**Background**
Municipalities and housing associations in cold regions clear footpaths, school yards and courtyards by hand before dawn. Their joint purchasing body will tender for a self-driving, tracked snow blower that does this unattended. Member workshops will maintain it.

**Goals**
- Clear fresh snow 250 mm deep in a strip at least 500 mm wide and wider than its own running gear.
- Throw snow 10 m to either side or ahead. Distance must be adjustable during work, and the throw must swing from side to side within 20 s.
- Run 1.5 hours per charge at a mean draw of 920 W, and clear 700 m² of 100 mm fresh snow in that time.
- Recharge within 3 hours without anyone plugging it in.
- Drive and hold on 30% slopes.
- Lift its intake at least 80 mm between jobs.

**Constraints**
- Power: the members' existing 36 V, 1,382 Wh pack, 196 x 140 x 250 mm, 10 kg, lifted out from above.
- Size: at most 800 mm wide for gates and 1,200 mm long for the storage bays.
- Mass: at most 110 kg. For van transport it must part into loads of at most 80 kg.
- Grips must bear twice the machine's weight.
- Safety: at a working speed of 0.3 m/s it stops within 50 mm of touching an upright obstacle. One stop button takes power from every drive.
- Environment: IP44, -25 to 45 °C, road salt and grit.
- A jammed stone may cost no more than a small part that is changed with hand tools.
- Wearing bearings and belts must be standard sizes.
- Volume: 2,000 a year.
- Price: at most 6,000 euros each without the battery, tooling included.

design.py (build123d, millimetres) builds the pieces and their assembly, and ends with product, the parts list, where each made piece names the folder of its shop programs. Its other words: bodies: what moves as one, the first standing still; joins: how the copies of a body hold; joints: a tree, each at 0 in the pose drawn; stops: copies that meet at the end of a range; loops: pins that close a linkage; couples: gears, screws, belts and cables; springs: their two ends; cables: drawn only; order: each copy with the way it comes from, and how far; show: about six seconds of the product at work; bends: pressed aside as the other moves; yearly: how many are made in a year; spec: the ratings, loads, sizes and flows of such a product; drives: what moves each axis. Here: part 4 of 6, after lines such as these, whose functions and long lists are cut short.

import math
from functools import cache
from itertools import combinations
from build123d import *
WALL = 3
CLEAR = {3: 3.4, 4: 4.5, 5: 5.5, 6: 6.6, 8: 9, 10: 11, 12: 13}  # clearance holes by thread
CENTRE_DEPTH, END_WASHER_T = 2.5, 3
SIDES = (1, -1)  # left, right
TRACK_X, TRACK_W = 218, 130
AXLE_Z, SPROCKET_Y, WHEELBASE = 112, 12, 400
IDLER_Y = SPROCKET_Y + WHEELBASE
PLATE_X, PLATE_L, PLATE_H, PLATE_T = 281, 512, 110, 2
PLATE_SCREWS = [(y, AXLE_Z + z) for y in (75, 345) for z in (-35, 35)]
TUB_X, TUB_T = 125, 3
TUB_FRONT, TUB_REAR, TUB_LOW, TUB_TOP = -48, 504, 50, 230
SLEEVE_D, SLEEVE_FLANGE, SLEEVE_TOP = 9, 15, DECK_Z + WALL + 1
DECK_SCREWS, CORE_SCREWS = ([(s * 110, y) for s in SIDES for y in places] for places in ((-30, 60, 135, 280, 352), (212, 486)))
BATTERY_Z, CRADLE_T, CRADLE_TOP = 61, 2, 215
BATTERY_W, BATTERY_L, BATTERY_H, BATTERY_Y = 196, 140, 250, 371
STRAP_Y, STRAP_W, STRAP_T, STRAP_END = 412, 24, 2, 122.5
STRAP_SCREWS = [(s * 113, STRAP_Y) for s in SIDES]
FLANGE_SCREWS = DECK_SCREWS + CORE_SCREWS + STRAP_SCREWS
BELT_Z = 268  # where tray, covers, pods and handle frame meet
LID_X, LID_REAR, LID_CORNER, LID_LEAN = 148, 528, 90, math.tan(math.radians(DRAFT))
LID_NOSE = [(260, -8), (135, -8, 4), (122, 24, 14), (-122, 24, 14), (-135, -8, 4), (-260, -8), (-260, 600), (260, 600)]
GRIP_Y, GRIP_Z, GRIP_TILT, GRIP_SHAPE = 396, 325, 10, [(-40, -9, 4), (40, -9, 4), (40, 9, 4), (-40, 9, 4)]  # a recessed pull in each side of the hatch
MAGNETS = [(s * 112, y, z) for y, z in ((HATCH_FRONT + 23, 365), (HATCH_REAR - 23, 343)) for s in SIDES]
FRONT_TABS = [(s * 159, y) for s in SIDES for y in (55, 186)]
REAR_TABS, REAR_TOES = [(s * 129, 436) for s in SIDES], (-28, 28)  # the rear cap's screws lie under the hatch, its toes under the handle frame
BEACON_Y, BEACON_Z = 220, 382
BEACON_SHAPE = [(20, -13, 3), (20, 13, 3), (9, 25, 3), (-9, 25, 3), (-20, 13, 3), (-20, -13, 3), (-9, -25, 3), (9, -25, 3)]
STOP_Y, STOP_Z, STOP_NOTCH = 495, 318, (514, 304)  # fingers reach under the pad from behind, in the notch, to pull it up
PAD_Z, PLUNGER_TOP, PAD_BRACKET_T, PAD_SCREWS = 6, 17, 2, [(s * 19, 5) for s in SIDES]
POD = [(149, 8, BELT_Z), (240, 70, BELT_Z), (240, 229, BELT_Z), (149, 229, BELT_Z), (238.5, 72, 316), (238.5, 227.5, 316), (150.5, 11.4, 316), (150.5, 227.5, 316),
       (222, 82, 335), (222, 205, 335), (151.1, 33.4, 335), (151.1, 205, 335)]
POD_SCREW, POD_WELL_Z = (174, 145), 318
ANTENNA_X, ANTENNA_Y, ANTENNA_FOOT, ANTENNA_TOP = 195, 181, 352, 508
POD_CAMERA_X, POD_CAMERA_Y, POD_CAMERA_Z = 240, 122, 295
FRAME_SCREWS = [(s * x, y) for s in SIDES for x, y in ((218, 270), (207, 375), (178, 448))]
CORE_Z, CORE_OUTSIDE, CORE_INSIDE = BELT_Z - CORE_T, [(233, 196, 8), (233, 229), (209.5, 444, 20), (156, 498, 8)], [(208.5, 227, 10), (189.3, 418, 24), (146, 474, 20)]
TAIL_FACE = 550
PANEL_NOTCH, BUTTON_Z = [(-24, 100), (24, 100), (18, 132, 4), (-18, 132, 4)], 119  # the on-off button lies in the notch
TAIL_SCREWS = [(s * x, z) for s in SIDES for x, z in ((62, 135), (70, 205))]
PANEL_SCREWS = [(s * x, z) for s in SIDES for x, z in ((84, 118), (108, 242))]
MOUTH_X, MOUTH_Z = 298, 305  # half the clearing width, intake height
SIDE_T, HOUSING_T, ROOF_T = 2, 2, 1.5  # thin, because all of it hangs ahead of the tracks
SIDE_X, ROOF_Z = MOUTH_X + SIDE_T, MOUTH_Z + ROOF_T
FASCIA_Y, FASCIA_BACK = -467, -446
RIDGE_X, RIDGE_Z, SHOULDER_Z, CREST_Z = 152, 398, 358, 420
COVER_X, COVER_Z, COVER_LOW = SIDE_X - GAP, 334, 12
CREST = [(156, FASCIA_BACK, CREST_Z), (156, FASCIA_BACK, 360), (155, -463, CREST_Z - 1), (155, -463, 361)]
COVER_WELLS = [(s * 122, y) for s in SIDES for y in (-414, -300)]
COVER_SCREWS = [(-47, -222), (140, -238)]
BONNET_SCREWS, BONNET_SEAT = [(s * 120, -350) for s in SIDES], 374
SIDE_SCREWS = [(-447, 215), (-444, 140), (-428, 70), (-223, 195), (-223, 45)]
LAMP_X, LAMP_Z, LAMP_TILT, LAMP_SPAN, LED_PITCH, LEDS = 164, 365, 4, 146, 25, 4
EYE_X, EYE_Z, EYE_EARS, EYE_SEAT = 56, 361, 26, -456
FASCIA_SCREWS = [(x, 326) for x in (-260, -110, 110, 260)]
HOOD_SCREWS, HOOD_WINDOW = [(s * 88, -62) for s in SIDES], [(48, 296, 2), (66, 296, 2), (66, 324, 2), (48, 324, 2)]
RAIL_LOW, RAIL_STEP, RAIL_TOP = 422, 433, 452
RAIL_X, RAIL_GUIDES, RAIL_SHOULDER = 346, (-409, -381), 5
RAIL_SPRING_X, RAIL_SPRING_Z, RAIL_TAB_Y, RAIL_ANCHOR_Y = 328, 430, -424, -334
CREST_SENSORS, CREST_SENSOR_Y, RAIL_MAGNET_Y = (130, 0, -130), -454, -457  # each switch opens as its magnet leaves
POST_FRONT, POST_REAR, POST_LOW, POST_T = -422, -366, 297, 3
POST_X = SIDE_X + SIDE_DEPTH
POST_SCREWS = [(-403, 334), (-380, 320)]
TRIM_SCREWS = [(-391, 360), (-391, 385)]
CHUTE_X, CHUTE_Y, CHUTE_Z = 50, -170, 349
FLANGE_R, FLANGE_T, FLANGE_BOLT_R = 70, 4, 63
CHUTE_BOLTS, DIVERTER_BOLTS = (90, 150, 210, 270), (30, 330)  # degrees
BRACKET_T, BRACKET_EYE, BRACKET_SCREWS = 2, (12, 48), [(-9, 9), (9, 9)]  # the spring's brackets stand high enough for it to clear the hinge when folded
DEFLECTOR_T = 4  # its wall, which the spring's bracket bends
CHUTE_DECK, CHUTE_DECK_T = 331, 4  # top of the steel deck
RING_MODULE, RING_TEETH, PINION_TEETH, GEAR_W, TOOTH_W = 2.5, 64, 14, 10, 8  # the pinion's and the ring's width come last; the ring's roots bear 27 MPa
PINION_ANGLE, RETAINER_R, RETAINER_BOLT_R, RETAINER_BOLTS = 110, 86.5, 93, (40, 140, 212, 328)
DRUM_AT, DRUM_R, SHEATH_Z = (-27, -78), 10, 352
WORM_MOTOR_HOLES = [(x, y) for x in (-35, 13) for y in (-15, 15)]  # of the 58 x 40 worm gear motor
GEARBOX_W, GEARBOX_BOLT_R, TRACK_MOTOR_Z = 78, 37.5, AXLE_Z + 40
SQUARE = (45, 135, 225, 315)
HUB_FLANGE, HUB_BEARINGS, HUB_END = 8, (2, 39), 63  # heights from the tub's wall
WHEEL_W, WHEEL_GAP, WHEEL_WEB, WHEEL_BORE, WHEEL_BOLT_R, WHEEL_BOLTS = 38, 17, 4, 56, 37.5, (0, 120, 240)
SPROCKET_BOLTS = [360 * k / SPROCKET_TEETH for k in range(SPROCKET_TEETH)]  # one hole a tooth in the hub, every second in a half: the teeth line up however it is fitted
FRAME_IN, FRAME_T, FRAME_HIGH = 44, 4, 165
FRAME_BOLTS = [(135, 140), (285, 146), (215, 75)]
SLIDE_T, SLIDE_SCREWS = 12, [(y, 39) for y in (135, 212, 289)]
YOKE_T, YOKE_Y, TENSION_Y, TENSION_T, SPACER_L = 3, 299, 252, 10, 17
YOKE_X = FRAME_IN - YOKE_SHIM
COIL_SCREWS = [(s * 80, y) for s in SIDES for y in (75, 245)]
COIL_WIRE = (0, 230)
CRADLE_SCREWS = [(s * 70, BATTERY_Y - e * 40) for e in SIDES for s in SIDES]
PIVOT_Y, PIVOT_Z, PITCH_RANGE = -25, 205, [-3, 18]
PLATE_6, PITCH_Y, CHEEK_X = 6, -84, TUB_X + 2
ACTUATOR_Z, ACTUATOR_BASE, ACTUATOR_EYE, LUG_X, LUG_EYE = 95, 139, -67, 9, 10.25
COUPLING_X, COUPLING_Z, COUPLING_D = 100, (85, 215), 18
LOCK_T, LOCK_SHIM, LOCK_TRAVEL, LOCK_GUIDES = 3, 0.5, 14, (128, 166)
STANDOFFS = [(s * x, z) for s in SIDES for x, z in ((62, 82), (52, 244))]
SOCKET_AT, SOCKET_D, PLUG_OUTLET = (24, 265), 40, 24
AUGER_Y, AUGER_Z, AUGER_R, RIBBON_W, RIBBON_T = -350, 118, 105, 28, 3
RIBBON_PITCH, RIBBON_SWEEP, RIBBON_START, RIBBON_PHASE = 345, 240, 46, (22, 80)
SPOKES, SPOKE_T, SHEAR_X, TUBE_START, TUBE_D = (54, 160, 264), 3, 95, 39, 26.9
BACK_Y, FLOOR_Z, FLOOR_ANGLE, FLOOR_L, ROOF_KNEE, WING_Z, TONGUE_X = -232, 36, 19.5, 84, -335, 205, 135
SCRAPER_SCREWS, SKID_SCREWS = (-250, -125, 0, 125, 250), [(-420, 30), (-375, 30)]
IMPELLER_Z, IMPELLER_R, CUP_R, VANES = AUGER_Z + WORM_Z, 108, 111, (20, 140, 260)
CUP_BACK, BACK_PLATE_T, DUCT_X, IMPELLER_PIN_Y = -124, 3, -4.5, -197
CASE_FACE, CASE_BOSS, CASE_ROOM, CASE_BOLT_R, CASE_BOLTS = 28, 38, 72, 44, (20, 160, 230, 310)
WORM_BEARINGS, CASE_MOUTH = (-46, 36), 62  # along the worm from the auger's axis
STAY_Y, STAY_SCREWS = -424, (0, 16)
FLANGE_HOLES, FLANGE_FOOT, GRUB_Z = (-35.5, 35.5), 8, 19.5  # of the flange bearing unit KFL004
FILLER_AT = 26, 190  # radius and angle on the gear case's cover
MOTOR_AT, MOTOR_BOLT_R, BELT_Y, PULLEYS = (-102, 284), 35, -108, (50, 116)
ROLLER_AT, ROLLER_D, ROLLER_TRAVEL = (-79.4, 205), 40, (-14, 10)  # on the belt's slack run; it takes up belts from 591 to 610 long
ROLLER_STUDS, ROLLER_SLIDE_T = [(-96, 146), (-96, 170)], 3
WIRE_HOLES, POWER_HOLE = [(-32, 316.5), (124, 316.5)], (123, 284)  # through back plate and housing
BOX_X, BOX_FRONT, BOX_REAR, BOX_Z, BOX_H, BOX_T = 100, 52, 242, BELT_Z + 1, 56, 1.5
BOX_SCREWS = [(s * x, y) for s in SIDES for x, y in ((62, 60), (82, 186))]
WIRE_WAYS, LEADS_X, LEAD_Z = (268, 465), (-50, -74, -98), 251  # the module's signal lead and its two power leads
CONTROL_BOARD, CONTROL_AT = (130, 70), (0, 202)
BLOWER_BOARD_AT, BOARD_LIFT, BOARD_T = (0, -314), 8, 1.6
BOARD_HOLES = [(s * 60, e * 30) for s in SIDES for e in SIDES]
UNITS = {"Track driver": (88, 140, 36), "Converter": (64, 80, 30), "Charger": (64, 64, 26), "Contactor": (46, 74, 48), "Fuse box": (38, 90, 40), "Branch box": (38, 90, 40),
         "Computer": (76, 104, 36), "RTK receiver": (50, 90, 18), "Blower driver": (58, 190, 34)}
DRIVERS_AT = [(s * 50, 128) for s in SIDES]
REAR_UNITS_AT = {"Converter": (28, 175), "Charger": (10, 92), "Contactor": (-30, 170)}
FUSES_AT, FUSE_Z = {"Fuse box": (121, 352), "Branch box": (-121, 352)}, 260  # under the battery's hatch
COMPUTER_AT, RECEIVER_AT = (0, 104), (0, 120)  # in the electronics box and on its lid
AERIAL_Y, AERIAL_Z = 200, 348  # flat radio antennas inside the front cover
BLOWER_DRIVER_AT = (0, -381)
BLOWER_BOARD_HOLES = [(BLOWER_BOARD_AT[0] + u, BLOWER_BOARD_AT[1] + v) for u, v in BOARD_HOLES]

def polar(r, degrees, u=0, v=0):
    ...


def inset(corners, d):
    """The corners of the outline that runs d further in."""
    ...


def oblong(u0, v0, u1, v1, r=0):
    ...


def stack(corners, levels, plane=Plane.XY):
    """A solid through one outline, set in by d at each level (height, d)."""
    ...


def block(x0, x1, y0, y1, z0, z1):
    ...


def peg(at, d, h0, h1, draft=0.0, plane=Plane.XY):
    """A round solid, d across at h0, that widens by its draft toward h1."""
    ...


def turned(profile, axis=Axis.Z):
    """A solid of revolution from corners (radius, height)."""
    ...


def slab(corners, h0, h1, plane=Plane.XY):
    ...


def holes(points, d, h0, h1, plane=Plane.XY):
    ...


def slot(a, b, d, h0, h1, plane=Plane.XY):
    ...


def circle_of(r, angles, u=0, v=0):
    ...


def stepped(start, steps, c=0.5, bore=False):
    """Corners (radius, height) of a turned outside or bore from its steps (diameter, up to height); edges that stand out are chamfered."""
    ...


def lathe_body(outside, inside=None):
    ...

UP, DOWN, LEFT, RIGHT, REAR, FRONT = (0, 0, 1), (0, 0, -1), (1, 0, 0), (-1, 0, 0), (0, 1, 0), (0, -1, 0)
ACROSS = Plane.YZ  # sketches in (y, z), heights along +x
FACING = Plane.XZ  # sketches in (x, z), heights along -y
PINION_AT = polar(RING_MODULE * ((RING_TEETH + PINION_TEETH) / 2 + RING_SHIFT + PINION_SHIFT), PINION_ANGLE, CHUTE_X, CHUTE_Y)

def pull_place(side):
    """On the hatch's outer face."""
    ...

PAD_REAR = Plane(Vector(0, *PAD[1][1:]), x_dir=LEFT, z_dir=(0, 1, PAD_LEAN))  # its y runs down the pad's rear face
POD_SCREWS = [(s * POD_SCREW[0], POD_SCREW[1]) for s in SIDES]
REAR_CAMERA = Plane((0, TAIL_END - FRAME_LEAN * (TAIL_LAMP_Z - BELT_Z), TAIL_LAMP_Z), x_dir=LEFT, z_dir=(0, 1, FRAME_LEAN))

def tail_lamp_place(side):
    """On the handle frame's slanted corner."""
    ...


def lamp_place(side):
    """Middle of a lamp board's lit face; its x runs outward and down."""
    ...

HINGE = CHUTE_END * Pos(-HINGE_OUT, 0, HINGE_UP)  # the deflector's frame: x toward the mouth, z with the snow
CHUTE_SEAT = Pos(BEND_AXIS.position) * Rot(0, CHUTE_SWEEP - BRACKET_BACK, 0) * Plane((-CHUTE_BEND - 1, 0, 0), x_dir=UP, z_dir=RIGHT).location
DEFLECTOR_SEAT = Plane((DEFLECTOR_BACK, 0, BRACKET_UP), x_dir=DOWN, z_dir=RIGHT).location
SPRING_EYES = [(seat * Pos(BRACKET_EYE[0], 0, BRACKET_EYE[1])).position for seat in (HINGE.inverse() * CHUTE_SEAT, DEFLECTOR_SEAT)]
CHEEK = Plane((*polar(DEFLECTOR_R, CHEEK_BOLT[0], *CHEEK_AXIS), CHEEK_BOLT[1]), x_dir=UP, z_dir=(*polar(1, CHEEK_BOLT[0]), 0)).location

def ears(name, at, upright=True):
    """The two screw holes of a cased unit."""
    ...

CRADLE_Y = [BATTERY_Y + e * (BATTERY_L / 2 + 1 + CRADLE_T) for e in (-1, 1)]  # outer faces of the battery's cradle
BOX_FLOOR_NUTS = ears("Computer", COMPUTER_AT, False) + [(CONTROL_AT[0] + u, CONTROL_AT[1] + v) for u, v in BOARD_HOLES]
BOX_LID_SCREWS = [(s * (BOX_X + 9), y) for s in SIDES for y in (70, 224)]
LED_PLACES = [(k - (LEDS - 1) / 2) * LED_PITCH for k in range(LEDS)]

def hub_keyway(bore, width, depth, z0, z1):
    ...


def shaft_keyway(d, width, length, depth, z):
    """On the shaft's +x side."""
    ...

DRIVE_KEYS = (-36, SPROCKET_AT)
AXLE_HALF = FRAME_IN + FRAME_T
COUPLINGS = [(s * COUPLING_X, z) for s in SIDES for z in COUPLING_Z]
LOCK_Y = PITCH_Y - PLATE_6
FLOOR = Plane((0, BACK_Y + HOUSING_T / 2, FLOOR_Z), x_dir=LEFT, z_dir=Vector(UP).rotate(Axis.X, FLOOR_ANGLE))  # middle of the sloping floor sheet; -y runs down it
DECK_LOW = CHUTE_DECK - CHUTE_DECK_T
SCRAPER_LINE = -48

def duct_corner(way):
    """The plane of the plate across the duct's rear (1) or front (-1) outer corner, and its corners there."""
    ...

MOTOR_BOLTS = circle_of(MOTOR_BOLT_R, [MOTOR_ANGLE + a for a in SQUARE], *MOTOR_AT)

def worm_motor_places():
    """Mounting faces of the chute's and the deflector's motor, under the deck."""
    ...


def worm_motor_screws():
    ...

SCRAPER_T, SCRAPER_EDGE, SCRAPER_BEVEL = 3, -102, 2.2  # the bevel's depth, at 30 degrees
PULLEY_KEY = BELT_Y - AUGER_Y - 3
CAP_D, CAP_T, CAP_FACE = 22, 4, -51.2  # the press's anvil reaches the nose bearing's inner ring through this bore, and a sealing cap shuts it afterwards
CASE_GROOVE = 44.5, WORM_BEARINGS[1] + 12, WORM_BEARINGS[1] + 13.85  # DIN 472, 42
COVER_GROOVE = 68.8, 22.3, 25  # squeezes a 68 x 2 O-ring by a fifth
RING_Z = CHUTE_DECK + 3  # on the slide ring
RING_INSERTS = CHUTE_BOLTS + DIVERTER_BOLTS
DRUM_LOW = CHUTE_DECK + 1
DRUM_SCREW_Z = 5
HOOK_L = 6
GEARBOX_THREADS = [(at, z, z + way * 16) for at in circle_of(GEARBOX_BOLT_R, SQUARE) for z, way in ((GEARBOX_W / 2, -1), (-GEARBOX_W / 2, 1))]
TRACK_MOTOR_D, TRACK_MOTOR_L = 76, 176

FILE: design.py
def make_track_motor():
    """About its output; the motor lies along +x."""
    up, half = TRACK_MOTOR_Z - AXLE_Z, GEARBOX_W / 2
    with BuildPart() as motor:
        add(slab(oblong(-50, -50, 50, 74, 14), -half, half))
        add(Plane((50, up, 0), z_dir=LEFT).location * lathe_body(stepped(0, [(TRACK_MOTOR_D, 118), (70, 122), (TRACK_MOTOR_D, 156), (62, TRACK_MOTOR_L)], 1.5)))
        add([peg((0, 0), 30.2, -half, half), peg((0, 0), 40.2, -10.05, 10.05)] + [peg(at, 6, z0, z1) for at, z0, z1 in GEARBOX_THREADS], mode=Mode.SUBTRACT)
    return motor.part


def make_track_motor_output():
    with BuildPart() as sleeve:
        add(lathe_body(stepped(-GEARBOX_W / 2, [(30, -10), (40, 10), (30, GEARBOX_W / 2)]), stepped(-GEARBOX_W / 2, [(18, GEARBOX_W / 2)], bore=True)))
        add(hub_keyway(18, 6, 2.8, -GEARBOX_W, GEARBOX_W), mode=Mode.SUBTRACT)
    return sleeve.part


ACTUATOR_L = ACTUATOR_BASE - ACTUATOR_EYE


def make_actuator():
    """About its rear pin, which lies along x; the rod points to -y."""
    with BuildPart() as case:
        add(slab([(-38, -11), (11, -11, 10), (11, 11, 10), (-38, 11)], 0.5 - LUG_X, LUG_X - 0.5, ACROSS))
        add(slab(oblong(-21, -19, 21, 61, 18), 36, 66, FACING))
        add([peg((0, 0), 33, 66, 164, 0, FACING), peg((0, 40), 38, 66, 130, 0, FACING)])
        add([peg((0, 0), 10.1, -20, 20, 0, ACROSS), peg((0, 0), 20.1, 62, 164, 0, FACING)], mode=Mode.SUBTRACT)
    return case.part


def make_actuator_rod():
    with BuildPart() as rod:
        add(peg((0, 0), 20, 70, ACTUATOR_L + 8, 0, FACING))
        add([block(s * (LUG_X - 0.5), s * 20, 14 - ACTUATOR_L, -ACTUATOR_L - 10, -12, 12) for s in SIDES] + [peg((-ACTUATOR_L, 0), 10.1, -20, 20, 0, ACROSS)], mode=Mode.SUBTRACT)
    return rod.part


BLOWER_MOTOR_D, BLOWER_MOTOR_L, MOTOR_TERMINALS = 90, 100, (-66, -40)
MOTOR_SHAFT_END = BELT_Y + 5.8 - CUP_BACK

def make_blower_motor():
    """The cage round its outer rotor, whose fan draws air in by the slots at one end and throws it out by those at the other."""
    with BuildPart() as motor:
        add(lathe_body(stepped(-BLOWER_MOTOR_L, [(BLOWER_MOTOR_D, -92), (86, -14), (BLOWER_MOTOR_D, 0)], 1.5)))
        add([Rot(0, 0, a) * slot((0, z0), (0, z1), 8, 36, 46, ACROSS) for a in range(10, 360, 20) for z0, z1 in ((-86, -77), (-32, -20))], mode=Mode.SUBTRACT)
        add(slab(oblong(-20, -63, 20, -36, 3), *MOTOR_TERMINALS))
        add([peg((0, 0), 17.1, -60, 0), *holes(circle_of(MOTOR_BOLT_R, SQUARE), 6, -12, 0)], mode=Mode.SUBTRACT)
    return motor.part


def make_blower_motor_shaft():
    with BuildPart() as shaft:
        add(lathe_body(stepped(-59.9, [(17, BELT_Y - 8 - CUP_BACK), (14, MOTOR_SHAFT_END)], 0.3)))
        add([shaft_keyway(14, 5, 12, 3, BELT_Y - CUP_BACK - 1), peg((0, 0), 5, MOTOR_SHAFT_END, MOTOR_SHAFT_END - 12.5)], mode=Mode.SUBTRACT)
    return shaft.part


def make_worm_motor():
    with BuildPart() as motor:
        add(slab(oblong(-40, -20, 18, 20, 3), -33, 0))
        add([peg((0, 0), 13, 0, 1), peg((0, -16.5), 31.5, -92, -40, 0, ACROSS), peg((0, -16.5), 26, -100, -92, 0, ACROSS)])  # the encoder's cap at its end
        add([peg((0, 0), 8.1, -30.1, 1), peg((0, 0), 12.2, -20.1, -9.9), *holes(WORM_MOTOR_HOLES, 4, -6, 0)], mode=Mode.SUBTRACT)
    return motor.part


def make_worm_motor_shaft():
    with BuildPart() as shaft:
        add(lathe_body(stepped(-30, [(8, -20), (12, -10), (8, 15)], 0.4)))
        add(block(3, 5, -5, 5, 3, 15), mode=Mode.SUBTRACT)
    return shaft.part


EAR_T, SOCKET_L = 4, 5


def unit_rows(name):
    return 1 + (UNITS[name][2] > 32)


def unit_socket(name, end, side, row=0):
    """The mouth of a keyed socket of a cased unit; a tall one has two rows of them."""
    width, length, high = UNITS[name]
    return Vector(side * width / 4, end * (length / 2 - 12 + SOCKET_L), EAR_T + (high - EAR_T) * (row + 0.5) / unit_rows(name))


def make_unit(name, screw):
    width, length, high = UNITS[name]
    with BuildPart() as unit:
        add(slab(oblong(-width / 2, -length / 2, width / 2, length / 2, 4), 0, EAR_T))
        add(slab(oblong(-width / 2, 12 - length / 2, width / 2, length / 2 - 12, 3), EAR_T, high))
        for mouth in (unit_socket(name, e, s, row) for e in SIDES for s in SIDES for row in range(unit_rows(name))):
            with Locations(mouth - (0, math.copysign(SOCKET_L / 2, mouth.Y), 0)):
                Box(min(width / 2 - 8.5, 14), SOCKET_L, min((high - EAR_T) / unit_rows(name) - 4, 14))
        if width > 55:
            with Locations((0, 0, high)), GridLocations(8, 0, int(width / 8) - 1, 1):
                Box(4, length, 6, mode=Mode.SUBTRACT)  # cooling fins
        add(holes(ears(name, (0, 0)), CLEAR[screw], 0, EAR_T), mode=Mode.SUBTRACT)
    return unit.part


BATTERY_SOCKET = (75.5, BATTERY_Y - 26)
BATTERY_TOP, BATTERY_KEY = BATTERY_Z + BATTERY_H, [(-11, -16), (11, -16), (11, 10), (5, 16), (-11, 16)]


def make_battery():
    with BuildPart() as pack:
        add(slab(oblong(-BATTERY_W / 2, BATTERY_Y - BATTERY_L / 2, BATTERY_W / 2, BATTERY_Y + BATTERY_L / 2, 8), BATTERY_Z, BATTERY_TOP))
        add(slab(oblong(-70, BATTERY_Y - 50, 40, BATTERY_Y + 4, 12), BATTERY_TOP, BATTERY_TOP + 10))  # the handle, folded down
        add(slab(oblong(-58, BATTERY_Y - 38, 28, BATTERY_Y + 10, 5), BATTERY_TOP, BATTERY_TOP + 10), mode=Mode.SUBTRACT)
        add(Pos(*BATTERY_SOCKET) * slab(BATTERY_KEY, BATTERY_TOP - 14, BATTERY_TOP), mode=Mode.SUBTRACT)
    return pack.part


def make_battery_plug():
    with BuildPart() as plug:
        add(slab(inset(BATTERY_KEY, -0.015), -13.5, 0))
        add(slab(oblong(-16, -21, 16, 21, 5), 0, 22))
    return plug.part


def make_coil():
    (x, y0), (_, y1) = COIL_SCREWS[:2]
    with BuildPart() as coil:
        add(stack(oblong(-x - 12, y0 - 12, x + 12, y1 + 12, 14), [(TUB_LOW, 0), (TUB_LOW - 9, 0), (TUB_LOW - 12, 3)]))
        add(peg(COIL_WIRE, 13, TUB_LOW, TUB_LOW + 6))  # its lead's spigot
        add(holes(COIL_SCREWS, CLEAR[5], TUB_LOW - 12, TUB_LOW) + holes(COIL_SCREWS, 11, TUB_LOW - 12, TUB_LOW - 8), mode=Mode.SUBTRACT)
    return coil.part


def make_beacon():
    with BuildPart() as beacon:
        add([stack(BEACON_SHAPE, [(0, 0), (16, 0.8), (20, 2.4), (22, 7)]), peg((0, 0), 12, -12, 0)])
    return beacon.part


def make_antenna():
    high = ANTENNA_TOP - ANTENNA_FOOT
    with BuildPart() as antenna:
        add(turned([(0, -12), (6, -12), (6, 0), (10, 0), (10, 4), (7.5, 5), (7.5, 20), (9.5, 21), (9.5, 96), (10.5, 97), (10.5, high, 2), (0, high)]))
    return antenna.part


STOP_TRAVEL, PLUNGER_LOW = 4, 22


def make_stop_switch():
    with BuildPart() as body:
        add(lathe_body(stepped(-42, [(20, -14), (22, 0), (29.5, 5.5)])))
        add(peg((0, 0), 12.1, -PLUNGER_LOW - STOP_TRAVEL, 6), mode=Mode.SUBTRACT)
    return body.part


def make_stop_plunger():
    with BuildPart() as plunger:
        add(lathe_body(stepped(-PLUNGER_LOW, [(12, PLUNGER_TOP)], 0.2)))
        add(peg((0, 0), 4, PLUNGER_TOP - 10, PLUNGER_TOP), mode=Mode.SUBTRACT)
    return plunger.part


SWITCH_BARREL = 16  # barrel thread, major diameter
SWITCH_HEAD = 18  # head diameter
SWITCH_HEAD_H = 2  # head height
SWITCH_BUTTON = 12  # button diameter
SWITCH_RAISE = 0.3  # how far the button stands above the head
SWITCH_TRAVEL = 2.5  # button travel
SWITCH_THREAD_L = 15  # threaded length behind the panel's front
SWITCH_DEPTH = 26  # depth behind the panel's front, without the tabs
SWITCH_TABS = [[-4.0, 0], [0, 0], [4.0, 0]]  # tabs' places, x and y
SWITCH_TAB_L = 7  # tab length
SWITCH_NUT = 18  # nut across flats
SWITCH_PANEL = 2  # panel thickness for which the nut is drawn
SWITCH_RING = []  # diameter of the light ring, on lit sizes


def make_switch_body():
    with BuildPart() as body:
        with Locations((0, 0, SWITCH_HEAD_H / 2)):
            Cylinder(SWITCH_HEAD / 2, SWITCH_HEAD_H)
        chamfer(body.edges().sort_by(Axis.Z)[-1], 0.8)
        with Locations((0, 0, -SWITCH_THREAD_L / 2)):
            Cylinder(SWITCH_BARREL / 2, SWITCH_THREAD_L)
        with Locations((0, 0, -SWITCH_DEPTH / 2)):
            Cylinder(SWITCH_BARREL / 2 - 1, SWITCH_DEPTH)  # plastic switch block
        with Locations(*[(x, y, -SWITCH_DEPTH - SWITCH_TAB_L / 2) for x, y in SWITCH_TABS]):
            Box(0.5, 2.2 if SWITCH_BARREL < 14 else 2.8, SWITCH_TAB_L)
        with Locations(*[Location((x, y, -SWITCH_DEPTH - SWITCH_TAB_L + 2), (0, 90, 0)) for x, y in SWITCH_TABS]):
            Cylinder(0.6, 1, mode=Mode.SUBTRACT)
        for ring in SWITCH_RING:  # light ring round the button
            with Locations((0, 0, SWITCH_HEAD_H)):
                Cylinder(ring / 2, 0.5, mode=Mode.SUBTRACT)
        with Locations((0, 0, SWITCH_HEAD_H - 2.6 - SWITCH_TRAVEL)):
            Cylinder(SWITCH_BUTTON / 2 + 0.1, 9, align=(Align.CENTER, Align.CENTER, Align.MIN), mode=Mode.SUBTRACT)
    return body.part


def make_switch_button():
    with BuildPart() as button:
        with Locations((0, 0, SWITCH_HEAD_H - 2.5)):
            Cylinder(SWITCH_BUTTON / 2, 2.5 + SWITCH_RAISE, align=(Align.CENTER, Align.CENTER, Align.MIN))
        fillet(button.edges().sort_by(Axis.Z)[-1], 0.25)
    return button.part


def make_switch_nut():
    with BuildPart() as nut:
        with BuildSketch(Plane.XY.offset(-SWITCH_PANEL)):
            RegularPolygon(SWITCH_NUT / 2, 6, major_radius=False)
            Circle(SWITCH_BARREL / 2 + 0.04, mode=Mode.SUBTRACT)
        extrude(amount=-3)
    return nut.part


def make_pod_camera():
    """From the pod's outer face."""
    with BuildPart() as camera:
        add(slab(oblong(-33.6, -13.6, 33.6, 13.6, 3.6), -WALL, 0.5))
        add([slab(oblong(-37, -15.5, 37, 15.5, 4), -WALL - 2, -WALL), slab(oblong(-26, -12, 26, 12, 3), -22, -WALL - 2)])
        add(holes([(-14, 0), (14, 0)], 17, -1.5, 0.5), mode=Mode.SUBTRACT)
    return camera.part


def make_window(d):
    """The glass of a camera."""
    with BuildPart() as glass:
        add(turned([(0, 0), (d / 2, 0), (d / 2, 1), (d / 4, 1.7), (0, 1.9)]))
    return glass.part


def make_eye(d, glass=0):
    """The camera or the radar in the fascia, from its seat forward."""
    front = EYE_SEAT - FASCIA_Y + 0.5
    with BuildPart() as eye:
        add([slot((0, -EYE_EARS), (0, EYE_EARS), 10, -3, 0), lathe_body(stepped(-24, [(d - 4, -3), (d, front)], 1))])
        add(holes([(0, e * EYE_EARS) for e in SIDES], 3.2, -3, 0) + [peg((0, 0), glass, front - 3, front) for _ in range(glass > 0)], mode=Mode.SUBTRACT)
    return eye.part


def make_optic():
    with BuildPart() as optic:
        add(turned([(4.5, 0), (8, 0), (8.5, 11), (0, 11), (0, 4), (4.5, 4)]))
    return optic.part


def make_bar(length, width, high):
    """A potted lamp or switch."""
    with BuildPart() as bar:
        add(stack(oblong(-length / 2, -width / 2, length / 2, width / 2, width / 4), [(0, 0), (high - 0.8, 0), (high, 0.8)]))
    return bar.part


def make_hatch_pull():
    with BuildPart() as pull:
        add([slab(inset(GRIP_SHAPE, 0.1), -14, 0), slab(inset(GRIP_SHAPE, -2), -WALL - 1.6, -WALL - 0.1)])  # its flange is glued to the hatch's inside
        add(slab(inset(GRIP_SHAPE, 1.6), -12.5, 0), mode=Mode.SUBTRACT)
    return pull.part


def make_rear_camera():
    with BuildPart() as camera:
        add([make_bar(56, 15, 2), peg((0, 0), 12, -10, 0)])
        add(peg((0, 0), 8, 1.5, 2), mode=Mode.SUBTRACT)
    return camera.part


def make_module_socket():
    """Its cores leave its back toward -x."""
    with BuildPart() as socket:
        add(lathe_body(stepped(-26, [(SOCKET_D - 2, -14), (SOCKET_D, 0), (48, 3), (38, 14)])))
        add(peg((0, 0), 31, 2, 14).cut(block(14, 16, -1.5, 1.5, 0, 14)), mode=Mode.SUBTRACT)
    return socket.part


def make_module_plug():
    """Its leads leave toward +x."""
    with BuildPart() as plug:
        add([lathe_body(stepped(3, [(31.03, 14), (42, 32)])), slab(oblong(0, -17, PLUG_OUTLET, 17, 4), 16, 30)])
        add(block(13.9, 16, -1.6, 1.6, 0, 14), mode=Mode.SUBTRACT)
    return plug.part


# ---------------------------------------------------------------- where each copy lies; left before right, front before rear

HERE = [Location()]


def on(point, way=UP, x=None):
    return Plane(point, x_dir=x, z_dir=way).location


def outward(side, x, y, z):
    """z points out of the robot's side, y up."""
    return on((side * x, y, z), (side, 0, 0), (0, side, 0))


def pairs(x, points):
    return [outward(s, x, *at) for s in SIDES for at in points]


def level(points, z, way=UP):
    return [on((*at, z), way) for at in points]


def upright(points, y, way):
    return [on((u, y, v), way, LEFT) for u, v in points]


def within(frames, *places):
    """The same places in each frame; a number is a height along the frame's axis."""
    return [frame * (place if isinstance(place, Location) else Pos(0, 0, place)) for frame in frames for place in places]


OVER = Rot(0, 180, 0)
HUBS, SPROCKETS, IDLERS = pairs(TUB_X, [(SPROCKET_Y, AXLE_Z)]), pairs(TRACK_X, [(SPROCKET_Y, AXLE_Z)]), pairs(TRACK_X, [(IDLER_Y, AXLE_Z)])
TRACKS = [Pos(s * TRACK_X, 0, 0) for s in SIDES]
GEARBOX_X = TUB_X - TUB_T - GEARBOX_W / 2
SPROCKET_SCREWS, IDLER_SCREWS = ([half * Pos(*at, 2 * WHEEL_WEB) for half in (Location(), OVER) for at in circle_of(WHEEL_BOLT_R, angles)] for angles in (SPROCKET_BOLTS[::2], WHEEL_BOLTS))
ACTUATOR = Pos(0, ACTUATOR_BASE, ACTUATOR_Z)
PIN_GRIP = 2 * (LUG_X + PLATE_6) + 0.8
ACTUATOR_PINS = [outward(1, LUG_X + PLATE_6, y, ACTUATOR_Z) for y in (ACTUATOR_BASE, ACTUATOR_EYE)]
CASE = outward(1, 0, AUGER_Y, AUGER_Z)
AUGERS = [CASE, CASE * Rot(180, 0, 0)]
AUGER_ENDS = within(pairs(MOUTH_X, [(AUGER_Y, AUGER_Z)]), OVER)
WORM, IMPELLER, PULLEY = (on((0, y, IMPELLER_Z), REAR, LEFT) for y in (AUGER_Y, 0, BELT_Y))
CUP = on((0, CUP_BACK, IMPELLER_Z), FRONT, LEFT)
FLANGE_UNITS = AUGER_ENDS + [CUP]
FLANGE_RINGS = [place * Rot(0, 0, a) for place, a in zip(FLANGE_UNITS, (0, 180, 73))]  # the third one's screw is reached through the chute's throat
ROLLER = on((ROLLER_AT[0], CUP_BACK + BACK_PLATE_T + ROLLER_SLIDE_T, ROLLER_AT[1]), REAR, LEFT)
TOWARD_MOTOR = Vector(MOTOR_AT[0], 0, MOTOR_AT[1] - IMPELLER_Z).normalized()
MOTOR = on((MOTOR_AT[0], CUP_BACK, MOTOR_AT[1]), REAR, TOWARD_MOTOR)
MOTOR_PULLEY_AT = MOTOR * Pos(0, 0, BELT_Y - CUP_BACK)
CHUTE = Pos(CHUTE_X, CHUTE_Y, CHUTE_Z)
DEFLECTOR = CHUTE * HINGE
BRACKETS, SPRING_WAY = [CHUTE * CHUTE_SEAT, DEFLECTOR * DEFLECTOR_SEAT], (SPRING_EYES[1] - SPRING_EYES[0]).normalized()
HINGE_PIN = DEFLECTOR * on((0, -18, 0), FRONT, LEFT)
PINION_TURN = Rot(0, 0, (PINION_ANGLE + 180 - (0.5 - PINION_ANGLE * RING_TEETH / 360) * 360 / PINION_TEETH) % (360 / PINION_TEETH) + 180)
SHEAR_PINS = [outward(1, s * SHEAR_X, AUGER_Y, AUGER_Z) * on((-TUBE_D / 2, 0, 0), RIGHT, REAR) for s in SIDES]
LAMP_BOARDS = [lamp_place(s).location * Pos(0, 0, -BOARD_T) for s in SIDES]
BOARDS = [Pos(*CONTROL_AT, BOX_Z + BOX_T + BOARD_LIFT), Pos(*BLOWER_BOARD_AT, ROOF_Z + BOARD_LIFT)]
EYES = upright([(-EYE_X, EYE_Z), (EYE_X, EYE_Z)], EYE_SEAT, FRONT)
POD_LEAN = (POD[1][0] - POD[4][0]) / (POD[4][2] - BELT_Z)
POD_CAMERAS = [on((s * (POD_CAMERA_X - POD_LEAN * (POD_CAMERA_Z - BELT_Z)), POD_CAMERA_Y, POD_CAMERA_Z), (s, 0, POD_LEAN), (0, s, 0)) for s in SIDES]
STRIP_Y, STRIP_Z = 72, 345
GLANDS, BUTTON = upright([(x, LEAD_Z) for x in LEADS_X], LID_NOSE[2][1] - 0.25, FRONT), on((0, TAIL_FACE - 2.5, BUTTON_Z), REAR, LEFT)
CREST_LEAN = (CREST[0][2] - CREST[2][2]) / (CREST[0][1] - CREST[2][1])
STOP, SOCKET = Pos(0, STOP_Y, STOP_Z), on((SOCKET_AT[0], PITCH_Y, SOCKET_AT[1]), REAR, RIGHT)
GUIDES = [(s * COUPLING_X, z) for s in SIDES for z in LOCK_GUIDES]
RAIL_PINS = [(s * RAIL_X, y) for s in SIDES for y in RAIL_GUIDES]
RAIL_ANCHORS = level([(s * RAIL_SPRING_X, RAIL_ANCHOR_Y) for s in SIDES], RAIL_SPRING_Z + RAIL_SHOULDER / 2, DOWN)
SLIDE_X = (FRAME_IN - SLIDE_T, -FRAME_IN)


def ribbon_place(side, phase):
    return AUGERS[side < 0] * Pos(0, 0, RIBBON_START) * Rot(0, 0, side * phase)


def spoke_place(side, phase, x):
    return AUGERS[side < 0] * Pos(0, 0, x) * Rot(0, 0, side * (phase + 360 * (x - RIBBON_START) / RIBBON_PITCH))


CASED = {"Track driver": [on((x, CRADLE_Y[0], z), FRONT, LEFT) for x, z in DRIVERS_AT], "Blower driver": [Pos(*BLOWER_DRIVER_AT, ROOF_Z) * Rot(0, 0, 90)], **{name: [Pos(*at, FUSE_Z)] for name, at in FUSES_AT.items()},
         **{name: [on((x, CRADLE_Y[1], z), REAR, UP if name == "Charger" else RIGHT)] for name, (x, z) in REAR_UNITS_AT.items()},
         "Computer": [Pos(*COMPUTER_AT, BOX_Z + BOX_T) * Rot(0, 0, -90)], "RTK receiver": [Pos(*RECEIVER_AT, BOX_Z + BOX_H + BOX_T)]}


def at_ears(*names):
    return [place * Pos(*at) for name in names for place in CASED[name] for at in ears(name, (0, 0))]


AT = {
    # tub
    "Tub": HERE, "Tub front": HERE, "Tub rear": HERE, "Tub gasket": HERE, "Charging coil": HERE,
    "Clevis lug": [Pos(LUG_X, 0, 0), Pos(-LUG_X - PLATE_6, 0, 0)], "Cross member": HERE, "Frame boss": pairs(TUB_X, FRAME_BOLTS),
    "Flange nut": level(FLANGE_SCREWS, TUB_TOP - TUB_T, DOWN), "Floor nut": level(COIL_SCREWS, TUB_LOW + TUB_T), "Rear nut": upright(TAIL_SCREWS, TUB_REAR - TUB_T, FRONT),
    "Coil screw": level(COIL_SCREWS, TUB_LOW - 8, DOWN), "Rod apron": HERE,
    "Front battery wall": HERE, "Rear battery wall": HERE, "Battery pad": HERE, "Battery": HERE, "Battery strap": HERE, "Battery plug": [Pos(*BATTERY_SOCKET, BATTERY_TOP)],
    "Cradle screw": level(CRADLE_SCREWS, TUB_LOW, DOWN), "Cradle nut": level(CRADLE_SCREWS, TUB_LOW + TUB_T + CRADLE_T), "Strap screw": level(STRAP_SCREWS, SLEEVE_TOP + STRAP_T),
    "Strap post": [Pos(0, STRAP_Y) * Rot(0, 0, turn) for turn in (0, 180)], "Strap nut": level(STRAP_SCREWS, BATTERY_TOP - STRAP_T, DOWN), "Battery screw": level(STRAP_SCREWS, BATTERY_TOP + STRAP_T),
    **CASED, "Unit stud": within(at_ears("Track driver", *REAR_UNITS_AT), -CRADLE_T), "Unit nut": within(at_ears("Track driver", *REAR_UNITS_AT), EAR_T),
    "Driver stud": within(at_ears("Blower driver"), -ROOF_T), "Driver nut": within(at_ears("Blower driver"), EAR_T), "Computer screw": within(at_ears("Computer", "RTK receiver"), EAR_T),
    "Fuse screw": within(at_ears(*FUSES_AT), EAR_T),
    "Box nut": level(BOX_FLOOR_NUTS, BOX_Z, DOWN) + level(BOX_LID_SCREWS, BOX_Z + BOX_H - BOX_T, DOWN), "Lid nut": level(ears("RTK receiver", RECEIVER_AT), BOX_Z + BOX_H, DOWN),
    # track drives
    "Track motor": [on((s * GEARBOX_X, SPROCKET_Y, AXLE_Z), LEFT, REAR) for s in SIDES], "Track motor output": pairs(GEARBOX_X, [(SPROCKET_Y, AXLE_Z)]),
    "Drive hub": HUBS, "Drive shaft": HUBS, "Drive key": within(HUBS, *DRIVE_KEYS), "Hub bearing inner": within(HUBS, *HUB_BEARINGS), "Hub bearing outer": within(HUBS, *HUB_BEARINGS),
    "Hub circlip": within(HUBS, HUB_BEARINGS[0] - 1.75), "Hub seal": within(HUBS, HUB_END - 7), "Hub screw": within(HUBS, *[Pos(*at, HUB_FLANGE) for at in circle_of(GEARBOX_BOLT_R, SQUARE)]),
    "Sprocket hub": SPROCKETS, "Sprocket half": within(SPROCKETS, 0, OVER), "Sprocket screw": within(SPROCKETS, *SPROCKET_SCREWS), "Sprocket washer": within(SPROCKETS, 20), "Shaft screw": within(SPROCKETS, 20 + END_WASHER_T),
    # track frames
    "Frame cheek": within(TRACKS, Pos(FRAME_IN, 0, 0), Pos(-AXLE_HALF, 0, 0)), "Frame bridge": TRACKS, "Frame tube": pairs(TRACK_X, FRAME_BOLTS), "Frame bolt": pairs(TRACK_X + AXLE_HALF, FRAME_BOLTS), "Tension plate": TRACKS, "Tension yoke": TRACKS,
    "Tension bolt": upright([(s * TRACK_X, AXLE_Z) for s in SIDES], YOKE_Y - 60, FRONT), "Limiter nut": upright([(s * TRACK_X, AXLE_Z) for s in SIDES], TENSION_Y, FRONT),
    "Track slide": within(TRACKS, *[Pos(x, 0, 0) for x in SLIDE_X]), "Slide screw": within(TRACKS, *pairs(AXLE_HALF, SLIDE_SCREWS)),
    "Idler hub": IDLERS, "Idler half": within(IDLERS, 0, OVER), "Idler screw": within(IDLERS, *IDLER_SCREWS), "Idler axle": IDLERS,
    "Idler bearing inner": within(IDLERS, SPACER_L / 2, OVER * Pos(0, 0, SPACER_L / 2)), "Idler bearing outer": within(IDLERS, SPACER_L / 2, OVER * Pos(0, 0, SPACER_L / 2)),
    "Idler spacer": within(IDLERS, -SPACER_L / 2, SPACER_L / 2 + 14, OVER * Pos(0, 0, SPACER_L / 2 + 14)), "Yoke shim": within(IDLERS, YOKE_X, OVER * Pos(0, 0, YOKE_X)),
    "Axle washer": within(IDLERS, AXLE_HALF), "Axle nut": within(IDLERS, AXLE_HALF + 3),
    **{name: within(TRACKS, Pos(0, SPROCKET_Y + WHEELBASE / 2, AXLE_Z)) for name in ("Track", "Track cord")},
    "Plate standoff": pairs(TRACK_X + AXLE_HALF, PLATE_SCREWS), "Track plate": [Pos(PLATE_X, 0, 0), Pos(-PLATE_X - PLATE_T, 0, 0)], "Plate screw": pairs(PLATE_X + PLATE_T, PLATE_SCREWS),
    # pitch frame
    "Pitch plate": HERE, "Pitch cheek": [Pos(CHEEK_X, 0, 0), Pos(-CHEEK_X - PLATE_6, 0, 0)], "Rod lug": [outward(s, LUG_X, ACTUATOR_EYE, ACTUATOR_Z) * Rot(0, 0, -90 * s) for s in SIDES],
    "Pivot bush": pairs(CHEEK_X - 1, [(PIVOT_Y, PIVOT_Z)]), "Pivot screw": pairs(TUB_X, [(PIVOT_Y, PIVOT_Z)]), "Pivot nut": within(pairs(TUB_X - TUB_T, [(PIVOT_Y, PIVOT_Z)]), OVER),
    "Actuator": [ACTUATOR], "Actuator rod": [ACTUATOR], "Actuator pin": ACTUATOR_PINS, "Actuator clip": within(ACTUATOR_PINS, Pos(0, 0, -PIN_GRIP - 1) * Rot(0, 0, -90)),
    "Coupling shaft": upright(COUPLINGS, PITCH_Y, FRONT), "Coupling nut": upright(COUPLINGS, PITCH_Y + PLATE_6, REAR),
    # carrier's covers and electronics
    "Body tray": HERE, "Deck sleeve": level(FLANGE_SCREWS, SLEEVE_TOP, DOWN), "Deck screw": level(DECK_SCREWS, SLEEVE_TOP), "Gland": GLANDS, "Gland nut": within(GLANDS, -WALL - 5.6),
    "Handle core": HERE, "Core spacer": level(CORE_SCREWS, SLEEVE_TOP), "Core screw": level(CORE_SCREWS, BELT_Z),
    "Electronics box": HERE, "Electronics lid": HERE, "Box screw": level(BOX_SCREWS, BOX_Z + BOX_T), "Lid screw": level(BOX_LID_SCREWS, BOX_Z + BOX_H + BOX_T),
    "Control board": BOARDS[:1], "Blower board": BOARDS[1:], "Board standoff": within(BOARDS, *[Pos(*at, -BOARD_LIFT) for at in BOARD_HOLES]), "Board screw": within(BOARDS, *[Pos(*at, BOARD_T) for at in BOARD_HOLES]),
    "Front cover": HERE, "Battery hatch": HERE, "Rear cap": HERE, "Left light strip": HERE, "Right light strip": HERE, "Tab screw": level(FRONT_TABS + REAR_TABS, BELT_Z + WALL),
    **{name: [on((s * (LID_X - WALL - LID_LEAN * (z - BELT_Z + WALL)), y, z), (-s, 0, -LID_LEAN), REAR) for s in SIDES] for name, y, z in (("LED strip", STRIP_Y, STRIP_Z), ("Radio antenna", AERIAL_Y, AERIAL_Z))},
    "Shelf magnet": [Pos(x, y, z - 3) for x, y, z in MAGNETS], "Hatch magnet": [Pos(*at) for at in MAGNETS], "Hatch pull": [pull_place(s).location for s in SIDES],
    "Beacon": [Pos(0, BEACON_Y, BEACON_Z)], "Beacon nut": level([(0, BEACON_Y)], BEACON_Z - WALL, DOWN),
    "Stop switch": [STOP], "Stop plunger": [STOP], "Stop switch nut": within([STOP], -WALL - 6), "Stop pad": within([STOP], PAD_Z), "Pad bracket": within([STOP], PAD_Z),
    "Plunger screw": within([STOP], PLUNGER_TOP + PAD_BRACKET_T), "Pad screw": within([STOP * Pos(0, 0, PAD_Z) * PAD_REAR.location], *[Pos(u, -v) for u, v in PAD_SCREWS]),
    "Power switch": [BUTTON], "Power button": [BUTTON], "Power nut": within([BUTTON], SWITCH_PANEL - WALL), "Rear grommet": upright([(0, BUTTON_Z)], TUB_REAR, REAR),
    "Left pod": HERE, "Right pod": HERE, "Pod camera": POD_CAMERAS, "Pod camera glass": within(POD_CAMERAS, Pos(-14, 0, -1.5), Pos(14, 0, -1.5)),
    "Antenna": level([(s * ANTENNA_X, ANTENNA_Y) for s in SIDES], ANTENNA_FOOT), "Antenna nut": level([(s * ANTENNA_X, ANTENNA_Y) for s in SIDES], ANTENNA_FOOT - WALL, DOWN),
    "Pod standoff": level(POD_SCREWS, BELT_Z), "Standoff screw": level(POD_SCREWS, BELT_Z - WALL, DOWN), "Pod screw": level(POD_SCREWS, POD_WELL_Z + WALL),
    "Handle frame": HERE, "Handle screw": level(FRAME_SCREWS, CORE_Z - WALL, DOWN), "Tail lamp": [tail_lamp_place(s).location for s in SIDES], "Rear camera": [REAR_CAMERA.location],
    "Rear cover": HERE, "Rear panel": HERE, "Rear screw": upright(TAIL_SCREWS, TUB_REAR + WALL, REAR), "Panel screw": upright(PANEL_SCREWS, TAIL_FACE - 1, REAR),
    # auger housing
    "Housing back": HERE, "Housing roof": HERE, "Scroll": HERE, "Duct wall": HERE, "Back plate": HERE, "Chute deck": HERE, "Scraper": [FLOOR.offset(HOUSING_T / 2).location], "Case stay": HERE, "Coupling plate": HERE,
    "Duct corner": [duct_corner(1)[0].location, duct_corner(-1)[0].offset(-HOUSING_T).location],
    "Roof gusset": [Pos(TONGUE_X, 0, 0), Pos(-TONGUE_X - SIDE_T, 0, 0)], "Cup brace": [Pos(TONGUE_X, 0, 0), Pos(-TONGUE_X - SIDE_T, 0, 0)], "Housing side": [Pos(MOUTH_X, 0, 0), Pos(-SIDE_X, 0, 0)],
    "Coupling standoff": upright(STANDOFFS, CUP_BACK + BACK_PLATE_T, REAR), "Coupling screw": upright(STANDOFFS, PITCH_Y, REAR),
    "Module lock": [Pos(s * COUPLING_X, LOCK_Y - LOCK_T / 2, 0) * Rot(0, 0, 90 - 90 * s) for s in SIDES], "Lock screw": upright(GUIDES, LOCK_Y, FRONT), "Lock shim": upright(GUIDES, LOCK_Y - LOCK_T, FRONT),
    "Lock washer": upright(GUIDES, LOCK_Y - LOCK_T - LOCK_SHIM, FRONT),
    "Module socket": [SOCKET], "Socket nut": within([SOCKET], -PLATE_6 - 5), "Module plug": [SOCKET],
    "Scraper screw": [FLOOR.location * Pos(x, SCRAPER_LINE, HOUSING_T / 2 + SCRAPER_T) for x in SCRAPER_SCREWS], "Scraper nut": [FLOOR.location * Pos(x, SCRAPER_LINE, -HOUSING_T / 2) * OVER for x in SCRAPER_SCREWS],
    "Skid": [Pos(MOUTH_X - SLIDE_T, 0, 0), Pos(-MOUTH_X, 0, 0)], "Skid washer": within(pairs(MOUTH_X - SLIDE_T, SKID_SCREWS), OVER),
    "Skid screw": within(pairs(MOUTH_X - SLIDE_T - 1.6, SKID_SCREWS), OVER), "Skid nut": pairs(SIDE_X, SKID_SCREWS), "Belt guard": HERE,
    "Plate grommet": upright(WIRE_HOLES, CUP_BACK + BACK_PLATE_T, REAR), "Roof grommet": upright(WIRE_HOLES, BACK_Y, FRONT), "Power grommet": upright([POWER_HOLE], CUP_BACK + BACK_PLATE_T, REAR),
    "Side nut": pairs(SIDE_X, SIDE_SCREWS), "Board nut": level(BLOWER_BOARD_HOLES, MOUTH_Z, DOWN),
    # auger and impeller
    "Gear case": [CASE], "Case cover": [CASE], "Case O-ring": within([CASE], sum(COVER_GROOVE[1:]) / 2), "Case screw": [CASE * Pos(*at, CASE_FACE + 4 + 3 * (k < 2)) for k, at in enumerate(circle_of(CASE_BOLT_R, CASE_BOLTS))],
    "Stay screw": level([(x, STAY_Y) for x in STAY_SCREWS], ROOF_Z), "Stay nut": level([(x, STAY_Y) for x in STAY_SCREWS], MOUTH_Z - 3, DOWN),
    "Auger bush": within(AUGERS, 17), "Auger seal": within(AUGERS, CASE_BOSS - 4),
    "Worm wheel": [CASE], "Auger shaft": [CASE], "Wheel key": [CASE], "Auger tube": AUGERS, "Shear pin": SHEAR_PINS, "Cotter": within(SHEAR_PINS, -TUBE_D - 2),
    "Left ribbon": [ribbon_place(1, RIBBON_PHASE[0] + a) for a in (0, 180)], "Right ribbon": [ribbon_place(-1, RIBBON_PHASE[1] + a) for a in (0, 180)],
    "Auger spoke": [spoke_place(s, phase, x) for s, phase in zip(SIDES, RIBBON_PHASE) for x in SPOKES],

    "Flange unit": FLANGE_UNITS, "Flange unit ring": FLANGE_RINGS, "Grub screw": within(FLANGE_RINGS, on((15, 0, GRUB_Z), LEFT)), "Filler plug": [CASE * Pos(*polar(*FILLER_AT), CASE_FACE + 4)],
    "Housing screw": within(AUGER_ENDS, *[OVER * Pos(u, 0, SIDE_T) for u in FLANGE_HOLES]), "Housing nut": within(AUGER_ENDS, *[Pos(u, 0, FLANGE_FOOT) for u in FLANGE_HOLES]),
    "Cup stud": within([CUP], *[Pos(u, 0, -BACK_PLATE_T) for u in FLANGE_HOLES]), "Cup nut": within([CUP], *[Pos(u, 0, FLANGE_FOOT) for u in FLANGE_HOLES]),
    "Worm shaft": [WORM], "Nose bearing inner": within([WORM], WORM_BEARINGS[0]), "Nose bearing outer": within([WORM], WORM_BEARINGS[0]),
    "Worm bearing inner": within([WORM], WORM_BEARINGS[1]), "Worm bearing outer": within([WORM], WORM_BEARINGS[1]), "Worm circlip": within([WORM], CASE_GROOVE[1]), "Worm seal": within([WORM], CASE_MOUTH - 7), "Nose cap": within([WORM], CAP_FACE),
    "Impeller hub": [IMPELLER], "Impeller disc": [IMPELLER], "Impeller vane": [IMPELLER * Rot(0, 0, a) for a in VANES], "Impeller pin": [on((-16, IMPELLER_PIN_Y, IMPELLER_Z), LEFT)],
    "Blower motor": [MOTOR], "Blower motor shaft": [MOTOR], "Motor screw": upright(MOTOR_BOLTS, CUP_BACK + BACK_PLATE_T, REAR), "Belt": upright([(0, 0)], BELT_Y, FRONT),
    "Impeller pulley": [PULLEY], "Motor pulley": [MOTOR_PULLEY_AT], "Pulley key": [WORM * Pos(0, 0, PULLEY_KEY)], "Motor key": within([MOTOR_PULLEY_AT], -1),
    "Roller slide": HERE, "Slide stud": upright(ROLLER_STUDS, CUP_BACK, REAR), "Slide washer": upright(ROLLER_STUDS, ROLLER.position.Y, REAR), "Slide nut": upright(ROLLER_STUDS, ROLLER.position.Y + 1.6, REAR),
    "Roller stud": within([ROLLER], -ROLLER_SLIDE_T), "Roller sleeve": [ROLLER], "Belt roller": [ROLLER], "Roller nut": within([ROLLER], 17),
    "Pulley washer": within([PULLEY, MOTOR_PULLEY_AT], 8), "Pulley screw": within([PULLEY, MOTOR_PULLEY_AT], 8 + END_WASHER_T),
    # chute
    "Worm motor": worm_motor_places(), "Worm motor shaft": [Pos(*PINION_AT, DECK_LOW) * PINION_TURN, worm_motor_places()[1]], "Worm motor screw": level(worm_motor_screws(), CHUTE_DECK),
    "Slide ring": [Pos(CHUTE_X, CHUTE_Y, CHUTE_DECK)], "Chute ring": [Pos(CHUTE_X, CHUTE_Y, RING_Z)], "Chute pinion": [Pos(*PINION_AT, RING_Z) * PINION_TURN],
    "Ring insert": within([CHUTE], *[Pos(*at) for at in circle_of(FLANGE_BOLT_R, RING_INSERTS)]),
    "Ring retainer": HERE, "Retainer screw": level(circle_of(RETAINER_BOLT_R, RETAINER_BOLTS, CHUTE_X, CHUTE_Y), CHUTE_DECK + 4),
    "Cable drum": [Pos(*DRUM_AT, DRUM_LOW)], "Drum screw": [on((DRUM_AT[0] + 13, DRUM_AT[1], DRUM_LOW + DRUM_SCREW_Z), LEFT)],
    "Chute": [CHUTE], "Chute trim": [CHUTE], "Chute screw": within([CHUTE], *[Pos(*at, FLANGE_T) for at in circle_of(FLANGE_BOLT_R, CHUTE_BOLTS)]),
    "Diverter": [CHUTE], "Diverter screw": within([CHUTE], *[Pos(*at, WALL) for at in circle_of(FLANGE_BOLT_R, DIVERTER_BOLTS)]),
    "Deflector": [DEFLECTOR], "Hinge pin": [HINGE_PIN], "Hinge clip": within([HINGE_PIN], -36.7), "Deflector spring": [DEFLECTOR * on(SPRING_EYES[0] + SPRING_WAY * HOOK_L, SPRING_WAY)],
    "Spring bracket": BRACKETS, "Cheek washer": [DEFLECTOR * CHEEK], "Bracket screw": [seat * Pos(*at, -wall) * OVER for seat, wall in zip(BRACKETS, (WALL, DEFLECTOR_T)) for at in BRACKET_SCREWS] + within([DEFLECTOR * CHEEK], 1),
    "Bracket nut": within(BRACKETS, *[Pos(*at, BRACKET_T) for at in BRACKET_SCREWS]) + [DEFLECTOR * CHEEK * Pos(0, 0, -DEFLECTOR_T - 0.25) * OVER],
    # blower's covers, lamps and bumper
    "Fascia": HERE, "Fascia screw": upright(FASCIA_SCREWS, FASCIA_BACK + ROOF_T, REAR), "Left lamp lens": HERE, "Right lamp lens": HERE,
    "Lamp board": LAMP_BOARDS, "Lamp optic": within(LAMP_BOARDS, *[Pos(x, 0, BOARD_T) for x in LED_PLACES]), "Lamp screw": within(LAMP_BOARDS, *[Pos(e * LAMP_SPAN / 2, 0, 0) * OVER for e in SIDES]),
    "Camera": EYES[:1], "Camera glass": within(EYES[:1], EYE_SEAT - FASCIA_Y - 2.5), "Radar": EYES[1:], "Eye screw": within(EYES, *[Pos(0, e * EYE_EARS, -3) * OVER for e in SIDES]),
    "Blower cover": HERE, "Roof nut": level(COVER_WELLS, MOUTH_Z, DOWN), "Cover screw": level(COVER_WELLS, ROOF_Z + WALL) + level(COVER_SCREWS, COVER_Z), "Service hatch": HERE, "Hatch screw": level(BONNET_SCREWS, BONNET_SEAT + WALL),
    "Hood": HERE, "Hood screw": level(HOOD_SCREWS, CHUTE_DECK + WALL),
    "Left side cover": HERE, "Right side cover": HERE, "Left inset": HERE, "Right inset": HERE, "Side screw": pairs(SIDE_X + 9, SIDE_SCREWS),
    "Left bumper post": HERE, "Right bumper post": HERE, "Post spacer": pairs(SIDE_X, POST_SCREWS), "Post screw": pairs(POST_X + POST_T, POST_SCREWS), "Post nut": within(pairs(MOUTH_X, POST_SCREWS), OVER),
    "Left post trim": HERE, "Right post trim": HERE, "Trim screw": within(pairs(POST_X, TRIM_SCREWS), OVER),
    "Bumper rail": HERE, **{name: level(RAIL_PINS, RAIL_LOW, DOWN) + RAIL_ANCHORS for name in ("Rail insert", "Rail screw")}, "Rail washer": level(RAIL_PINS, RAIL_LOW - RAIL_SHOULDER),
    "Rail magnet": level([(x, RAIL_MAGNET_Y) for x in CREST_SENSORS], RAIL_LOW), "Bumper spring": upright([(s * RAIL_SPRING_X, RAIL_SPRING_Z) for s in SIDES], RAIL_TAB_Y + HOOK_L, REAR),
    "Bumper switch": [on((x, CREST_SENSOR_Y, CREST_Z + (CREST_SENSOR_Y - FASCIA_BACK) * CREST_LEAN - WALL), (0, CREST_LEAN, -1), LEFT) for x in CREST_SENSORS],
}
